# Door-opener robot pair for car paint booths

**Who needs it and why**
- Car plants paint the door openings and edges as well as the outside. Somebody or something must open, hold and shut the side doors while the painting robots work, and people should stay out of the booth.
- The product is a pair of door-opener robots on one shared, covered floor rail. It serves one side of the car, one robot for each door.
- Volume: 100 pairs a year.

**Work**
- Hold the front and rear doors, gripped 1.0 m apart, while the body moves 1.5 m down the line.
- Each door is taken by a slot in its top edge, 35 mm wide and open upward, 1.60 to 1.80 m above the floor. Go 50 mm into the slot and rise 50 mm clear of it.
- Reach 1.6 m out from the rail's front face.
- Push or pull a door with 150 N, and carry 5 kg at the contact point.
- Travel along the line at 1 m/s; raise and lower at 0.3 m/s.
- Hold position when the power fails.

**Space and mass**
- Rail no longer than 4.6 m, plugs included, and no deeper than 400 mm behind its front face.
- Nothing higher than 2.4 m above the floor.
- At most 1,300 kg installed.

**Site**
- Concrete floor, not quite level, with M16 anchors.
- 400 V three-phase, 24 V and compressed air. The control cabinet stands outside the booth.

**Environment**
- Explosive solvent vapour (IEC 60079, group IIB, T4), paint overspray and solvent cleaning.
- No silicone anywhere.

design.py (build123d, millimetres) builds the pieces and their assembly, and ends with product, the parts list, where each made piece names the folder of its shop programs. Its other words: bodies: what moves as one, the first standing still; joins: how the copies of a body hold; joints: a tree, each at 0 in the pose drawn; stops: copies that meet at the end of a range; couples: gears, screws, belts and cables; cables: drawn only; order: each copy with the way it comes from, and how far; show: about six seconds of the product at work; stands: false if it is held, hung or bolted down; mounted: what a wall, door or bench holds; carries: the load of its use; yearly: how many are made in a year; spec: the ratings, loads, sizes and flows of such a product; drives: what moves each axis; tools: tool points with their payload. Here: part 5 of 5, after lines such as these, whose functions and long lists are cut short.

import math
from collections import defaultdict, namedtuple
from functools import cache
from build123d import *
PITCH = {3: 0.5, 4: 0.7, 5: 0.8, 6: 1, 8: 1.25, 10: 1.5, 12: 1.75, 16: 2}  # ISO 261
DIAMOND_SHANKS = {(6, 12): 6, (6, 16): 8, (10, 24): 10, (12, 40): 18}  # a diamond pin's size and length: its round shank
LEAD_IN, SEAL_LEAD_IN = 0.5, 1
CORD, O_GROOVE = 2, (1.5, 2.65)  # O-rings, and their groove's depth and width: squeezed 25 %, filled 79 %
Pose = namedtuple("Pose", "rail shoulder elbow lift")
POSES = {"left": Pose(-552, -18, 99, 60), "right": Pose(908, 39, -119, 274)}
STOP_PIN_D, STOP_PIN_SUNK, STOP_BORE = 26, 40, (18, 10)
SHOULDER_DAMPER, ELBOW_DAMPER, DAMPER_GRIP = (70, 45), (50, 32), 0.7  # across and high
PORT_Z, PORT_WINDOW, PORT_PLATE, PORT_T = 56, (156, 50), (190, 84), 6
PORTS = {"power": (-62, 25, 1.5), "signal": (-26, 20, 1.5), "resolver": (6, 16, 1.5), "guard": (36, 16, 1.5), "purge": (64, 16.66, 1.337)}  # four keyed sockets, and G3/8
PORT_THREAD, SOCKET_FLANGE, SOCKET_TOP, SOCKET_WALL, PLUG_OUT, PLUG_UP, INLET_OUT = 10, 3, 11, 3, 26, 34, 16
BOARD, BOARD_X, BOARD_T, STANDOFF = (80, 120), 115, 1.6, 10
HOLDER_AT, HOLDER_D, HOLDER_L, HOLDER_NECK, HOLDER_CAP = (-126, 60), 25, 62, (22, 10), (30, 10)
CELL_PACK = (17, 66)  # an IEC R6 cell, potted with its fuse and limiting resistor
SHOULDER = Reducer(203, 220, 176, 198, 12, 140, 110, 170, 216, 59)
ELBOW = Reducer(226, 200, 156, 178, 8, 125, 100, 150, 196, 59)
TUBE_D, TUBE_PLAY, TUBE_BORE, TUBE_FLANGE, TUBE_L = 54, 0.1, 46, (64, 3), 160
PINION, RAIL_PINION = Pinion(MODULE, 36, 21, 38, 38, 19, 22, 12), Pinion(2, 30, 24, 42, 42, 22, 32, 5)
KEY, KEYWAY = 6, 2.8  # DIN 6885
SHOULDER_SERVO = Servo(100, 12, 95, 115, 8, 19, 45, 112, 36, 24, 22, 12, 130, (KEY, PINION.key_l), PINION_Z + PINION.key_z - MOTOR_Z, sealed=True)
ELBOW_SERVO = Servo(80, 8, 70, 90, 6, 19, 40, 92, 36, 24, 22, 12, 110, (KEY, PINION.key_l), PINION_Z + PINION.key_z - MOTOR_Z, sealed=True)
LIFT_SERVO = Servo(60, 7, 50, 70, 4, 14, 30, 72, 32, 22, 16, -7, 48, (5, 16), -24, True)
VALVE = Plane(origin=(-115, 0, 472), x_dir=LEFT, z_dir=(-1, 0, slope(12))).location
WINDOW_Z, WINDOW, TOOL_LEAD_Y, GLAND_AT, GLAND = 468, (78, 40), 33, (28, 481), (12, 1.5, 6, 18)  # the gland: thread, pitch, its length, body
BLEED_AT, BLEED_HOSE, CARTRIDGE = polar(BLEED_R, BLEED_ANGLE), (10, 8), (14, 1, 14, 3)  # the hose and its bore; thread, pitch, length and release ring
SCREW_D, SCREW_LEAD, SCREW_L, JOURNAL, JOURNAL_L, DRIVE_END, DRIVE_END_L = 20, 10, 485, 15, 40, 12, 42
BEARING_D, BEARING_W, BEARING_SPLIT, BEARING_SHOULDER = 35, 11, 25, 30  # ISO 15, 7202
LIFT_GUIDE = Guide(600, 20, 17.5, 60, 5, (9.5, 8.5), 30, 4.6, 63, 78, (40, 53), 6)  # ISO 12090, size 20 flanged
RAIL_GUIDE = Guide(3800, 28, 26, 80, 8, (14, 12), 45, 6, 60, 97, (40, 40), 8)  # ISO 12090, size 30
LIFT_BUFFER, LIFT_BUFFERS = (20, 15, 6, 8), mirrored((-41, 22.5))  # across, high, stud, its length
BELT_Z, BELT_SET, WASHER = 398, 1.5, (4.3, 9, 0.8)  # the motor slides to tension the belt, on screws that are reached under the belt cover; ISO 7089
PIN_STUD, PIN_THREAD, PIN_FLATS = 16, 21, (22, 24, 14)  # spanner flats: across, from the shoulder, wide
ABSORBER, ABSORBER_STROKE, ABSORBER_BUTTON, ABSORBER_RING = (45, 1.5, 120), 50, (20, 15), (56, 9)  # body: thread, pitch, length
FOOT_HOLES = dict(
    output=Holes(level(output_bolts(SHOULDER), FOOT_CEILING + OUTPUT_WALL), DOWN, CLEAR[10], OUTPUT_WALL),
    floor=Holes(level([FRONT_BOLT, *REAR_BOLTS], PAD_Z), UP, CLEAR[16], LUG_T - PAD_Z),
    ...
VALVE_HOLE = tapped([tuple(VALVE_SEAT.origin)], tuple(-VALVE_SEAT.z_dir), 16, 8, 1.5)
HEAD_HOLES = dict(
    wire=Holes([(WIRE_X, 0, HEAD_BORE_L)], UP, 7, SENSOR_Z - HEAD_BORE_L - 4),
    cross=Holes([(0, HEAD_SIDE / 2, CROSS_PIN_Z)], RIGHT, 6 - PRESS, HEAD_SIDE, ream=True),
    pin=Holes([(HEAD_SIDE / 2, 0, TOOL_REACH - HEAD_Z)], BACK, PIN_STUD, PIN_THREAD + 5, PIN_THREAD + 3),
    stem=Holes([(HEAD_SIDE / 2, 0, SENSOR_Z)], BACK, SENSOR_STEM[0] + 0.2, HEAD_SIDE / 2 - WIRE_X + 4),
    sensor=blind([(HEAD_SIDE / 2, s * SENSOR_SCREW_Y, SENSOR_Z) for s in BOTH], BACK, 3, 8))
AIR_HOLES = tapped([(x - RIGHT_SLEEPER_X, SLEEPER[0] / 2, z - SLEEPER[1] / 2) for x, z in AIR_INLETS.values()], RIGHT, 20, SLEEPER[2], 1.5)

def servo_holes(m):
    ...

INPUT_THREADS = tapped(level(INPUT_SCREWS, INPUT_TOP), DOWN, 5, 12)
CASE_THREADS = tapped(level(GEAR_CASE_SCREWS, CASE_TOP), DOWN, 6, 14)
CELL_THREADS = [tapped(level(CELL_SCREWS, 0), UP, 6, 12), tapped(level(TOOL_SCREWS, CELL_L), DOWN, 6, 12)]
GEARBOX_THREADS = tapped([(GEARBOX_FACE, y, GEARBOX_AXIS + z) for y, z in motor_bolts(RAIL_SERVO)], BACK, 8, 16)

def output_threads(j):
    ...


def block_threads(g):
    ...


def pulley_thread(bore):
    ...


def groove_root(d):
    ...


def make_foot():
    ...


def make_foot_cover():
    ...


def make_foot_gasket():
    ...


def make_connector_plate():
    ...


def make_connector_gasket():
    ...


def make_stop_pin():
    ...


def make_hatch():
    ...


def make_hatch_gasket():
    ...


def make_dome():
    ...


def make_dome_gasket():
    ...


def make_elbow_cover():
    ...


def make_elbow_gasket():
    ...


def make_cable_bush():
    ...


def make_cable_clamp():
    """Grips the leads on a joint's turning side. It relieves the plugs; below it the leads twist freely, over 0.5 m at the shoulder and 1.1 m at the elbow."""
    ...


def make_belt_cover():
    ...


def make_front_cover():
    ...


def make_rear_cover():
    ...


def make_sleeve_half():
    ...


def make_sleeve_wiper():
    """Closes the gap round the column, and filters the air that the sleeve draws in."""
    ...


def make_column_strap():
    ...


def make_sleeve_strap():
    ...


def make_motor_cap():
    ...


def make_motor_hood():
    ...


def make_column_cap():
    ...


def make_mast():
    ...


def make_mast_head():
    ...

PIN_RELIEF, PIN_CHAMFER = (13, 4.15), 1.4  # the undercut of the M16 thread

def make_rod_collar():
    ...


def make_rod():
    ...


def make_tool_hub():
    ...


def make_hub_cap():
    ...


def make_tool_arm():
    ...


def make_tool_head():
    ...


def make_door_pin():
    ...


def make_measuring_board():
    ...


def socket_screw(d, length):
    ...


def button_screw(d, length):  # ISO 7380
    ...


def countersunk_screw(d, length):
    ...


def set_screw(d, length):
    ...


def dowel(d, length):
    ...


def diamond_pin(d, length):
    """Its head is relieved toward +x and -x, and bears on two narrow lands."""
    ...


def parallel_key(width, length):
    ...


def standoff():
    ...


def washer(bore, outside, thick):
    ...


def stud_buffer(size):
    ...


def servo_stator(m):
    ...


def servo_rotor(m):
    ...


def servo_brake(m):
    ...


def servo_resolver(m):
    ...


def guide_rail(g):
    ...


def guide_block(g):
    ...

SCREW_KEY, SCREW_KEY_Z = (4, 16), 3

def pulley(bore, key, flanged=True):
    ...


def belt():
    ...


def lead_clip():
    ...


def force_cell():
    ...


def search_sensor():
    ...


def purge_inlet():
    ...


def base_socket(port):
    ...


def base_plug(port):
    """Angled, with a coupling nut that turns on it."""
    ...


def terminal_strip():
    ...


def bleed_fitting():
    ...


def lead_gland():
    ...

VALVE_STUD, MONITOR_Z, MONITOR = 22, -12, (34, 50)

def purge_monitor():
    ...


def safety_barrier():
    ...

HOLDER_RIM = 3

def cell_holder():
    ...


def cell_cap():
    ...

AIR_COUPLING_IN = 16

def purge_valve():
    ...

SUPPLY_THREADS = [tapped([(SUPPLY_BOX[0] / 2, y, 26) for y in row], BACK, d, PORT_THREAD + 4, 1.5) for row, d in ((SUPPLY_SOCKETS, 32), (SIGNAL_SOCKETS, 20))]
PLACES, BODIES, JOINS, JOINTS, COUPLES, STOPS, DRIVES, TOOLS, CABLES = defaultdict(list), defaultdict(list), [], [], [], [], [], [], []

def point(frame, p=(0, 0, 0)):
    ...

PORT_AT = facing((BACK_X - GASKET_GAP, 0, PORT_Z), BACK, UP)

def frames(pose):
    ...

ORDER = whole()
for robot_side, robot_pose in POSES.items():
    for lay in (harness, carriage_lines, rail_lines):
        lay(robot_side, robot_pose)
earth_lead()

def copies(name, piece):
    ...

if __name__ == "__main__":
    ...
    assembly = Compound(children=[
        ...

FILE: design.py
        *copies("Screw pulley", pulley(DRIVE_END, SCREW_KEY[0], flanged=False)),  # Screw pulley
        *copies("Set screw M5x6", set_screw(5, 6)),  # Set screw M5x6
        *copies("Lift motor stator", servo_stator(LIFT_SERVO)),  # Lift motor stator
        *copies("Lift motor rotor", servo_rotor(LIFT_SERVO)),  # Lift motor rotor
        *copies("Lift motor brake", servo_brake(LIFT_SERVO)),  # Lift motor brake
        *copies("Lift motor resolver", servo_resolver(LIFT_SERVO)),  # Lift motor resolver
        *copies("Key 5x16", parallel_key(5, 16)),  # Key 5x16
        *copies("Motor pulley", pulley(LIFT_SERVO.shaft, LIFT_SERVO.key[0])),  # Motor pulley
        *copies("Washer M4", washer(*WASHER)),  # Washer M4
        *copies("Screw M4x16", socket_screw(4, 16)),  # Screw M4x16
        *copies("Timing belt", belt()),  # Timing belt
        *copies("Button screw M4x16", button_screw(4, 16)),  # Button screw M4x16
        *copies("Lead gland", lead_gland()),  # Lead gland
        *copies("Motor cap", make_motor_cap()),  # Motor cap
        *copies("Bleed fitting", bleed_fitting()),  # Bleed fitting
        *copies("Mast", make_mast()),  # Mast
        *copies("Lift guide rail", guide_rail(LIFT_GUIDE)),  # Lift guide rail
        *copies("Lift guide block", guide_block(LIFT_GUIDE)),  # Lift guide block
        *copies("Mast head", make_mast_head()),  # Mast head
        *copies("Lift buffer", stud_buffer(LIFT_BUFFER)),  # Lift buffer
        *copies("Lead clip", lead_clip()),  # Lead clip
        *copies("Screw M4x10", socket_screw(4, 10)),  # Screw M4x10
        *copies("Screw M8x50", socket_screw(8, 50)),  # Screw M8x50
        *copies("Belt cover", make_belt_cover()),  # Belt cover
        *copies("Button screw M4x8", button_screw(4, 8)),  # Button screw M4x8
        *copies("Front cover", make_front_cover()),  # Front cover
        *copies("Column strap", make_column_strap()),  # Column strap
        *copies("Button screw M4x6", button_screw(4, 6)),  # Button screw M4x6
        *copies("Motor hood", make_motor_hood()),  # Motor hood
        *copies("Rear cover", make_rear_cover()),  # Rear cover
        *copies("Column cap", make_column_cap()),  # Column cap
        *copies("Sleeve half", make_sleeve_half()),  # Sleeve half
        *copies("Sleeve wiper", make_sleeve_wiper()),  # Sleeve wiper
        *copies("Sleeve strap", make_sleeve_strap()),  # Sleeve strap
        *copies("Screw M6x55", socket_screw(6, 55)),  # Screw M6x55
        *copies("Rod collar", make_rod_collar()),  # Rod collar
        *copies("Rod", make_rod()),  # Rod
        *copies("Tool hub", make_tool_hub()),  # Tool hub
        *copies("Diamond pin 6x12", diamond_pin(6, 12)),  # Diamond pin 6x12
        *copies("Force cell", force_cell()),  # Force cell
        *copies("Hub cap", make_hub_cap()),  # Hub cap
        *copies("Tool arm", make_tool_arm()),  # Tool arm
        *copies("Countersunk screw M6x25", countersunk_screw(6, 25)),  # Countersunk screw M6x25
        *copies("Tool head", make_tool_head()),  # Tool head
        *copies("Dowel 6x40", dowel(6, 40)),  # Dowel 6x40
        *copies("Search sensor", search_sensor()),  # Search sensor
        *copies("Screw M3x20", socket_screw(3, 20)),  # Screw M3x20
        *copies("Door pin", make_door_pin()),  # Door pin
        *copies("Screw M8x30", socket_screw(8, 30)),  # Screw M8x30
        *copies("Elbow gasket", make_elbow_gasket()),  # Elbow gasket
        *copies("Elbow cover", make_elbow_cover()),  # Elbow cover
        *copies("Purge valve", purge_valve()),  # Purge valve
        *copies("Purge monitor", purge_monitor()),  # Purge monitor
        *copies("Cable bush", make_cable_bush()),  # Cable bush
        *copies("Cable clamp", make_cable_clamp()),  # Cable clamp
        *copies("Hatch gasket", make_hatch_gasket()),  # Hatch gasket
        *copies("Hatch", make_hatch()),  # Hatch
        *copies("Screw M5x12", socket_screw(5, 12)),  # Screw M5x12
        *copies("Dome gasket", make_dome_gasket()),  # Dome gasket
        *copies("Dome", make_dome()),  # Dome
        *copies("Screw M6x35", socket_screw(6, 35)),  # Screw M6x35
        *copies("Foot", make_foot()),  # Foot
        *copies("Stop pin", make_stop_pin()),  # Stop pin
        *copies("Stop damper", washer(STOP_PIN_D - DAMPER_GRIP, *ELBOW_DAMPER)),  # Stop damper
        *copies("Shoulder damper", washer(STOP_PIN_D - DAMPER_GRIP, *SHOULDER_DAMPER)),  # Shoulder damper
        *copies("Cell holder", cell_holder()),  # Cell holder
        *copies("Backup cell", dowel(*CELL_PACK)),  # Backup cell
        *copies("Cell cap", cell_cap()),  # Cell cap
        *copies("Connector plate", make_connector_plate()),  # Connector plate
        *copies("Base power socket", base_socket("power")),  # Base power socket
        *copies("Base power plug", base_plug("power")),  # Base power plug
        *copies("Base signal socket", base_socket("signal")),  # Base signal socket
        *copies("Base signal plug", base_plug("signal")),  # Base signal plug
        *copies("Base resolver socket", base_socket("resolver")),  # Base resolver socket
        *copies("Base resolver plug", base_plug("resolver")),  # Base resolver plug
        *copies("Base guard socket", base_socket("guard")),  # Base guard socket
        *copies("Base guard plug", base_plug("guard")),  # Base guard plug
        *copies("Terminal strip", terminal_strip()),  # Terminal strip
        *copies("Purge inlet", purge_inlet()),  # Purge inlet
        *copies("Connector gasket", make_connector_gasket()),  # Connector gasket
        *copies("Foot cover", make_foot_cover()),  # Foot cover
        *copies("Standoff", standoff()),  # Standoff
        *copies("Measuring board", make_measuring_board()),  # Measuring board
        *copies("Safety barrier", safety_barrier()),  # Safety barrier
        *copies("Screw M3x6", socket_screw(3, 6)),  # Screw M3x6
        *copies("Foot gasket", make_foot_gasket()),  # Foot gasket
        *copies("Countersunk screw M6x20", countersunk_screw(6, 20)),  # Countersunk screw M6x20
        *copies("Screw M16x45", socket_screw(16, 45)),  # Screw M16x45
    ])

ORANGE, GREY, DARK, PRIMER = "#dd5a22 paint", "#b9bab6 paint", "#232323 paint", "#33201f paint"


def made(material, finish, *names, **words):
    return {name: {"folder": name.lower().replace(" ", "_"), "material": material, "finish": finish, **words} for name in names}


def bought(name, material, finish, grams, *threads, **words):
    return {"bought": name, "material": material, "finish": finish, "grams": grams, **({"threads": [t for group in threads for t in group]} if threads else {}), **words}


def female(h):
    return [{"male": False, "d": h.d, "pitch": h.pitch or PITCH[h.d], "from": list(p), "to": list(Vector(p) + Vector(h.way) * h.thread)} for p in h.at]


def thread(male, d, pitch, z0, z1):
    return [{"male": male, "d": d, "pitch": pitch, "from": [0, 0, z0], "to": [0, 0, z1]}]


def servo_pieces(axis, rating, grams, *threads):
    name = f"AC servo motor 400 V {rating} with 24 V spring brake, resolver and a triple PTC thermistor (DIN 44082) in its winding"
    return {f"{axis} motor {part}": bought(name, "steel", finish, round(grams * share), *threads * (part == "stator")) for part, finish, share in (("stator", "black paint", 0.58), ("rotor", "bright steel", 0.2), ("brake", "dark grey paint", 0.18), ("resolver", "black plastic", 0.04))}


def reducer_pieces(axis, j, torque, grams):
    name = f"hollow cycloidal reducer {j.flange} mm, {j.ratio} to 1, {torque} N m, with crossed roller output"
    return {f"{axis} reducer case": bought(name, "steel", ORANGE, grams[0], female(CASE_THREADS)), f"{axis} reducer output": bought(name, "steel", "blackened steel", grams[1], female(output_threads(j))),
            f"{axis} reducer input": bought(name, "steel", "ground steel", 1800, female(INPUT_THREADS)), f"{axis} main bearing": bought(name, "bearing steel", "ground steel", 400)}


def port_thread(port):
    return thread(True, *PORTS[port][1:], 0, -PORT_THREAD)


STANDARDS = {"Screw": "ISO4762", "Button screw": "ISO7380", "Countersunk screw": "ISO10642", "Set screw": "ISO4026", "Dowel": "ISO2338", "Nut": "ISO4032", "Washer": "ISO7089"}
BALL_SCREW, GEARBOX_NAME = "ball screw and nut 20 x 10, thread 485 long, 11 kN, with long-term lubrication unit", "right-angle planetary gearbox 100 mm, 10 to 1, 120 N m, clamp hub, slotted flange"
LIFT_GUIDE_NAME, RAIL_GUIDE_NAME = "profile rail 20 with two flanged carriages, 600 long, 17.8 kN, with long-term lubrication units", "profile rail 30 with four carriages, 3800 long, 38.7 kN"
SCREW_BEARING = "angular contact ball bearing 7202 B, 15 x 35 x 11"
CELL_HOLDER = "sealed stainless battery holder M25, Ex ia, IP66, with screw cap and lead"
CONNECTORS = {"power": ("10 contacts 630 V 10 A and 4 auxiliary, Ex de", 60), "signal": ("5 contacts, Ex de", 40), "resolver": ("7 contacts, Ex de", 25), "guard": ("4 contacts, Ex i, coded apart", 25)}

product = {
    "name": "Pair of paint-booth door opener robots on a rail",
    "yearly": 100,
    "pieces": {
        **made("ductile iron", ORANGE, "Foot"),
        **made("aluminium A356", ORANGE, "Inner arm", "Dome", "Elbow housing", "Elbow cover", "Column cap"),
        **made("aluminium 6061-T6", ORANGE, "Column foot", "Hatch"),
        **made("aluminium 6061-T6", "aluminium", "Gear case", "Shoulder motor plate", "Elbow motor plate", "Clamp holder", "Motor cap", "Mast", "Ram", "Tool arm"),
        **made("aluminium 6061-T6", "aluminium", "Tool head", threads=female(HEAD_HOLES["pin"])),
        **made("steel C45", ORANGE, "Shoulder ring", "Elbow ring"),
        **made("steel C45", "blackened steel", "Bearing retainer", "Mesh block"),
        **made("alloy steel 42CrMo4", "blackened steel", "Stop pin", "Stop sleeve"),  # hardened
        **made("alloy steel 42CrMo4", "steel", "Centre gear", "Pinion", "Rail pinion"),
        **made("stainless steel 304", "polished stainless steel", "Rod collar", "Rod", "Tool hub", "Connector plate"),
        **made("stainless steel 304", "polished stainless steel", "Door pin", threads=thread(True, PIN_STUD, PITCH[PIN_STUD], PIN_RELIEF[1], PIN_THREAD)),
        **made("steel DC01", ORANGE, "Front cover", "Rear cover", "Sleeve half", "Belt cover"),
        **made("steel DC01", GREY, "Rail cover", "Cover end"),
        **made("steel DC01", DARK, "Cable tray", "Chain trough", "Cable guard"),
        **made("mild steel S235", ORANGE, "Foot cover"),
        **made("mild steel S235", "zinc steel", "Column strap", "Sleeve strap", "Mast head", "Cover bracket"),
        **made("mild steel S235", PRIMER, "Beam", "Beam cap", "Guide pad", "Rack pad", "Carriage plate", "Drive shelf"),
        **made("mild steel S235", DARK, "Leg", "Left sleeper", "Right sleeper", "Floor lug", "Long floor lug", "Stop block", "Guide keeper"),
        **made("acetal (POM)", "black plastic", "Guide tube", "Cable bush", "Hub cap"),
        **made("PA12", ORANGE, "Motor hood"),  # a static-dissipative grade
        **made("rubber FKM", "#7a2f16 rubber", "Foot gasket", "Connector gasket", "Hatch gasket", "Dome gasket", "Elbow gasket"),
        **made("rubber NBR", "black rubber", "Lift bumper", "Cable clamp"),
        **made("felt", "dark grey felt", "Sleeve wiper"),
        **made("FR4", "green", "Measuring board"),
        **servo_pieces("Shoulder", "1 kW 4.8 N m 2000 rpm, shaft seal, spigot grooved for an O-ring,", 6500), **servo_pieces("Elbow", "0.75 kW 2.4 N m 3000 rpm, shaft seal, spigot grooved for an O-ring,", 3400),
        **servo_pieces("Lift", "0.4 kW 1.3 N m 3000 rpm, shaft seal,", 1700, female(servo_holes(LIFT_SERVO))), **servo_pieces("Rail", "2 kW 6.4 N m 3200 rpm, 5000 rpm at most, flameproof,", 8000),
        **reducer_pieces("Shoulder", SHOULDER, 490, (7600, 7400)), **reducer_pieces("Elbow", ELBOW, 265, (5900, 5200)),
        "Shoulder lip seal": bought("rotary shaft seal 140 x 170 x 12, FKM", "rubber FKM", "black rubber", 190),
        "Elbow lip seal": bought("rotary shaft seal 125 x 150 x 12, FKM", "rubber FKM", "black rubber", 140),
        **{f"{name} O ring": {"bought": f"ORING {groove_root(d):g}x{CORD}", "material": "rubber FKM"} for name, d in (
            ("Tube", TUBE_D), ("Shoulder case", SHOULDER.spigot), ("Elbow case", ELBOW.spigot), ("Shoulder motor", SHOULDER_SERVO.spigot), ("Elbow motor", ELBOW_SERVO.spigot))},
        "Gearbox case": bought(GEARBOX_NAME, "aluminium", "dark grey paint", 4300, female(GEARBOX_THREADS)),
        "Gearbox output": bought(GEARBOX_NAME, "steel", "bright steel", 1100),
        "Gearbox input": bought(GEARBOX_NAME, "steel", "bright steel", 350),
        "Rack": bought("gear rack module 2, 24 x 24 x 3200, teeth hardened", "steel", "blackened steel", 13000),
        "Rail guide rail": bought(RAIL_GUIDE_NAME, "bearing steel", "ground steel", 17000),
        "Rail guide block": bought(RAIL_GUIDE_NAME, "bearing steel", "ground steel", 880, female(block_threads(RAIL_GUIDE))),
        "Lift guide rail": bought(LIFT_GUIDE_NAME, "bearing steel", "ground steel", 1330),
        "Lift guide block": bought(LIFT_GUIDE_NAME, "bearing steel", "ground steel", 400, female(block_threads(LIFT_GUIDE))),
        "Ball screw": bought(BALL_SCREW, "bearing steel", "bright steel", 1220, thread(True, JOURNAL, 1, -JOURNAL_L, 1 - 2 * BEARING_W)),
        "Ball nut": bought(BALL_SCREW, "bearing steel", "grey steel", 390),
        "Screw bearing inner ring": bought(SCREW_BEARING, "bearing steel", "ground steel", 18),
        "Screw bearing outer ring": bought(SCREW_BEARING, "bearing steel", "ground steel", 27),
        "Lock nut": bought("bearing lock nut M15x1", "steel", "blackened steel", 18, thread(False, JOURNAL, 1, -10, 0)),
        "Motor pulley": bought("timing pulley HTD 5M, 24 teeth, 9 mm belt, bore 14 with keyway", "aluminium", "aluminium", 44, female(pulley_thread(LIFT_SERVO.shaft))),
        "Screw pulley": bought("timing pulley HTD 5M, 24 teeth, 9 mm belt, bore 12 with keyway, no flanges", "aluminium", "aluminium", 42, female(pulley_thread(DRIVE_END))),
        "Timing belt": bought("timing belt round-tooth 5 mm, 9 wide, endless, 260 long, 52 teeth", "rubber", "black rubber", 9),
        "Lift buffer": bought("polyurethane stop buffer 20 x 15, 90 Shore A, stud M6", "rubber", "black rubber", 10, thread(True, LIFT_BUFFER[2], PITCH[LIFT_BUFFER[2]], 0, -LIFT_BUFFER[3])),
        "Shock absorber": bought("hydraulic shock absorber M45x1.5, stroke 50, 680 J", "steel", "blackened steel", 1350, thread(True, *ABSORBER[:2], ABSORBER[2] / 2, -ABSORBER[2] / 2)),
        "Absorber ring": bought("locking ring M45x1.5", "steel", "blackened steel", 60, thread(False, *ABSORBER[:2], 0, ABSORBER_RING[1])),
        "Stop damper": bought("polyurethane spring 50 x 26 x 32, 60 Shore D", "rubber", "black rubber", 55),
        "Shoulder damper": bought("polyurethane spring 70 x 26 x 45, 60 Shore D", "rubber", "black rubber", 180),
        "Force cell": bought("three-axis force sensor 500 N, 100 N m, overload stops to 5 kN and 700 N m, 10 mm bore, built-in amplifier with RS-485 and a loop-through socket, Ex ia", "stainless steel", "stainless steel", 650, *map(female, CELL_THREADS)),
        "Search sensor": bought("diffuse optical sensor, range 30 to 300 mm, NAMUR 8.2 V, Ex ia", "plastic", "black plastic", 45),
        "Safety barrier": bought("isolating barrier [Ex ia], 24 V: sensor supply, RS-485 and NAMUR input", "plastic", "#3a6fb0 plastic", 140),
        **{f"Base {port} socket": bought(f"sealed panel socket M{PORTS[port][1]}, keyed, {kind}, with potted tails", "brass", "nickel", grams, port_thread(port), thread(True, PORTS[port][1], 1, SOCKET_FLANGE, SOCKET_TOP))
           for port, (kind, grams) in CONNECTORS.items()},
        **{f"Base {port} plug": bought(f"angled cable plug M{PORTS[port][1]}, keyed, {kind}", "brass", "nickel", 2 * grams, thread(False, PORTS[port][1], 1, SOCKET_FLANGE + 1, SOCKET_TOP)) for port, (kind, grams) in CONNECTORS.items()},
        "Terminal strip": bought("pluggable terminal strip on a TH 35 rail, 24 ways, 500 V 24 A, with three coded, latching 8-way plugs", "PA6 V0", "grey plastic", 330),
        "Bleed fitting": bought("push-in cartridge M14x1 for 10 mm tube", "brass", "nickel", 9, thread(True, *CARTRIDGE[:2], 0, -CARTRIDGE[2])),
        "Lead gland": bought("cable gland M12, Ex e", "brass", "nickel", 16, thread(True, *GLAND[:2], 0, -GLAND[2])),
        "Purge inlet": bought("push-in swivel elbow G3/8 for 12 mm tube", "brass", "nickel", 55, port_thread("purge")),
        "Air coupling": bought("push-in bulkhead coupling M20 for 12 mm tube", "brass", "nickel", 70, thread(True, AIR_HOLES.d, AIR_HOLES.pitch, 0, -AIR_COUPLING_IN)),
        "Purge valve": bought("purge relief valve M16x1.5 with spark screen", "aluminium", "#c23a1c paint", 80, thread(True, VALVE_HOLE.d, VALVE_HOLE.pitch, 0, -VALVE_STUD)),
        "Purge monitor": bought("purge outlet monitor M16x1.5: flow switch and 50 Pa pressure switch, push-in inlet for 10 mm tube, Ex ia", "aluminium", "aluminium", 110, thread(False, VALVE_HOLE.d, VALVE_HOLE.pitch, 0, -VALVE_STUD - MONITOR_Z)),
        "Cell holder": bought(CELL_HOLDER, "stainless steel", "stainless steel", 140, thread(True, HOLDER_D, FOOT_HOLES["holder"].pitch, 0, -HOLDER_L), thread(True, HOLDER_NECK[0], 1, HOLDER_RIM, HOLDER_NECK[1] - LEAD_IN)),
        "Cell cap": bought(CELL_HOLDER, "stainless steel", "stainless steel", 33, thread(False, HOLDER_NECK[0], 1, 0, HOLDER_NECK[1] - HOLDER_RIM)),
        "Backup cell": bought("battery pack Ex ia IIB T4: lithium cell ER14505, 3.6 V, 2.6 Ah, potted with its protection, a fuse and a 47 ohm limiting resistor", "plastic", "#5a9fd8 plastic", 28),
        "Grease nipple": bought("grease nipple DIN 71412 A M6", "steel", "zinc steel", 3, thread(True, 6, PITCH[6], 0, -6)),
        "Vent plug": bought("grease relief vent M6", "steel", "zinc steel", 3, thread(True, 6, PITCH[6], 0, -6)),
        "Rack lubricator": bought("single-point lubricator 60 ml with brush nozzle, M10", "plastic", "grey plastic", 120, thread(True, 10, PITCH[10], 0, -12)),
        "Chain loop": bought("conductive energy chain 40 x 40, inside 32 x 36, bend radius 250, 1975 long, self-supporting over 1.3 m", "plastic", "black plastic", 450),
        "Chain end": bought("end bracket for energy chain 40 x 40, with strain-relief comb", "plastic", "black plastic", 25),
        "Test nipple": bought("pressure test nipple M8", "stainless steel", "stainless steel", 20, thread(True, 8, PITCH[8], 0, -10)),
        "Standoff": bought("board spacer M3, 10 long, with stud", "brass", "brass", 2, thread(True, 3, PITCH[3], 0, -6), thread(False, 3, PITCH[3], STANDOFF, STANDOFF - 7)),
        "Supply box": bought("Ex e terminal box 200 x 200 x 70 with glands and terminals, 690 V 25 A", "aluminium", DARK, 2600, *map(female, SUPPLY_THREADS)),
        "Lead clip": bought("P-clip for 5 mm cable, M4", "plastic", "black plastic", 0.5),
        "Lock washer": bought("ribbed lock washer 6.4 x 10 x 0.7", "spring steel", "zinc steel", 0.3),
        "Earth lug": bought("crimp ring terminal for M6, 6 mm2", "copper", "tin", 3),
        "Power plug": bought("power connector M32, 13 pins 630 V 16 A and 8 auxiliary, keyed, Ex e", "zinc", "#8d8d8a paint", 600, thread(True, 32, 1.5, 0, -PORT_THREAD)),
        "Signal plug": bought("signal connector M20, 17 pins with a parted Ex i insert, keyed", "zinc", "#8d8d8a paint", 120, thread(True, 20, 1.5, 0, -PORT_THREAD)),
        **{f"Diamond pin {d}x{length}": bought(f"diamond locating pin {d} x {length}, straight, hardened, shank m6 x {shank}", "steel", "ground steel", round(d * d * length * 0.0046, 1)) for (d, length), shank in DIAMOND_SHANKS.items()},
        **{f"Key {w}x{length}": bought(f"parallel key DIN 6885 A {w} x {w} x {length}", "steel", "bright steel", round(w * w * length * 0.0074, 1)) for w, length in ((KEY, PINION.key_l), (KEY, RAIL_PINION.key_l), LIFT_SERVO.key, SCREW_KEY)},
        **{name: {"bought": f"{STANDARDS[kind]} {size}", **({"finish": ORANGE} if name in ("Button screw M4x6", "Button screw M4x8") else {})} for name in PLACES for kind, _, size in [name.rpartition(" ")] if kind in STANDARDS and size[-1].isdigit()},
    },
    "bodies": dict(BODIES),
    "joins": JOINS,
    "joints": JOINTS,  # within these ranges the controller keeps a folded arm off the rail's cover and off the other robot
    "stops": STOPS,
    "couples": COUPLES,
    "drives": DRIVES,
    "tools": TOOLS,

    # The cabinet outside the booth holds the fuses, drives, contactors, stop circuit and air supply.
    # Each robot has its own power plug, signal plug and air coupling, and five lines through sleeper, tray and energy chain to its carriage.
    # 400 V three-phase from one drive for each motor: rail 4.5 A (13 peak), shoulder 2.8 A (8), elbow 2 A (6), lift 1.2 A (3.5), with the earth core.
    #   The 8 mm line plugs into the rail motor. The 14 mm line plugs into the foot's power socket, whose tails end on the terminal strip; the three orange leads plug in there.
    #   The strip's earth terminals are wired to a stud in the foot, and a green-yellow loop earths the lifting parts. No line is cut or joined on the carriage.
    # 24 V, 3 A for each robot, from the brake contactor: one pair in each motor lead, 0.4 to 0.8 A. An emergency stop opens the contactors and the brakes fall in.
    # Winding temperature: a second pair in each motor lead reaches its thermistors (130 C). Those of shoulder, elbow and lift are bridged in series on the strip, the rail motor's are a loop of their own.
    #   Both loops pass the board by and end at the cabinet's Ex-certified thermistor relay, which opens the same contactors on heat, a break or a short.
    # 24 V 0.3 A and RS-485 in the 9 mm line to the measuring board. Green leads join it to the four resolvers (the rail's by a plug of its own), the backup cell and the safety barrier.
    # 3.6 V from the backup cell, the only supply that stays on without the purge, and so intrinsically safe: 3.9 V, 83 mA and 81 mW at most leave the pack, and three diodes bar charging.
    #   The board switches it in only when the 24 V fails, goes on counting turns, and reports its voltage. Shoulder and elbow are zeroed at their dots, rail and lift at their stops.
    # Intrinsically safe, in screened blue leads: force cell (RS-485) and search sensor (NAMUR) behind the barrier; and the purge monitor's two contacts, wired by their own plug past the board
    #   to the cabinet's purge unit. That switches the 400 V and both 24 V on only after five air changes at the outlet, and off when the pressure there falls.
    # Purge air comes through the 12 mm hose into the foot, and passes both guide tubes, the elbow housing and the lift motor's well. All of it rises past that motor's brake and resolver,
    #   and goes from the top of their cap through the 10 mm hose to monitor and valve on the elbow cover. Only the rail motor stands outside the purged room.
    "cables": CABLES,
    "order": ORDER,
    "show": [
        {"move": {"left rail": -250, "left shoulder": 10, "left elbow": -65, "left lift": 300, "right rail": 200, "right shoulder": -25, "right elbow": 80, "right lift": 100}, "seconds": 1.5},
        {"move": {"left lift": 80, "right lift": -135}, "seconds": 1},
        {"move": {"left rail": 100, "left shoulder": -45, "left elbow": -20, "right rail": -150, "right shoulder": 30, "right elbow": 35}, "seconds": 1.5},
        {"move": {"left lift": 300, "right lift": 100}, "seconds": 1},
        {"move": {f"{side} {axis}": 0 for side in POSES for axis in Pose._fields}, "seconds": 1.5},
    ],
    "carries": [{"on": ["Door pin-1"], "newtons": 150, "way": [0, -1, 0]}, {"on": ["Door pin-2"], "newtons": 150, "way": [0, 1, 0]}],
    "stands": False,
    "mounted": ["Left sleeper-1", "Right sleeper-1"],
    "spec": {"grams": 2 * 215000 + 620000,  # two robots of 215 kg; the rail with its carriages is an estimate
             "volts": 400,
             "flows": [{"of": "air", "bar": 0.02, "in": point(foot * PORT_AT, (PLUG_UP - 3, PORTS["purge"][0], PORT_T + INLET_OUT)), "out": point(housing * VALVE, (0, -18, 8.5)), "bore": 4}
                       for foot, _, housing in map(frames, POSES.values())]},
}
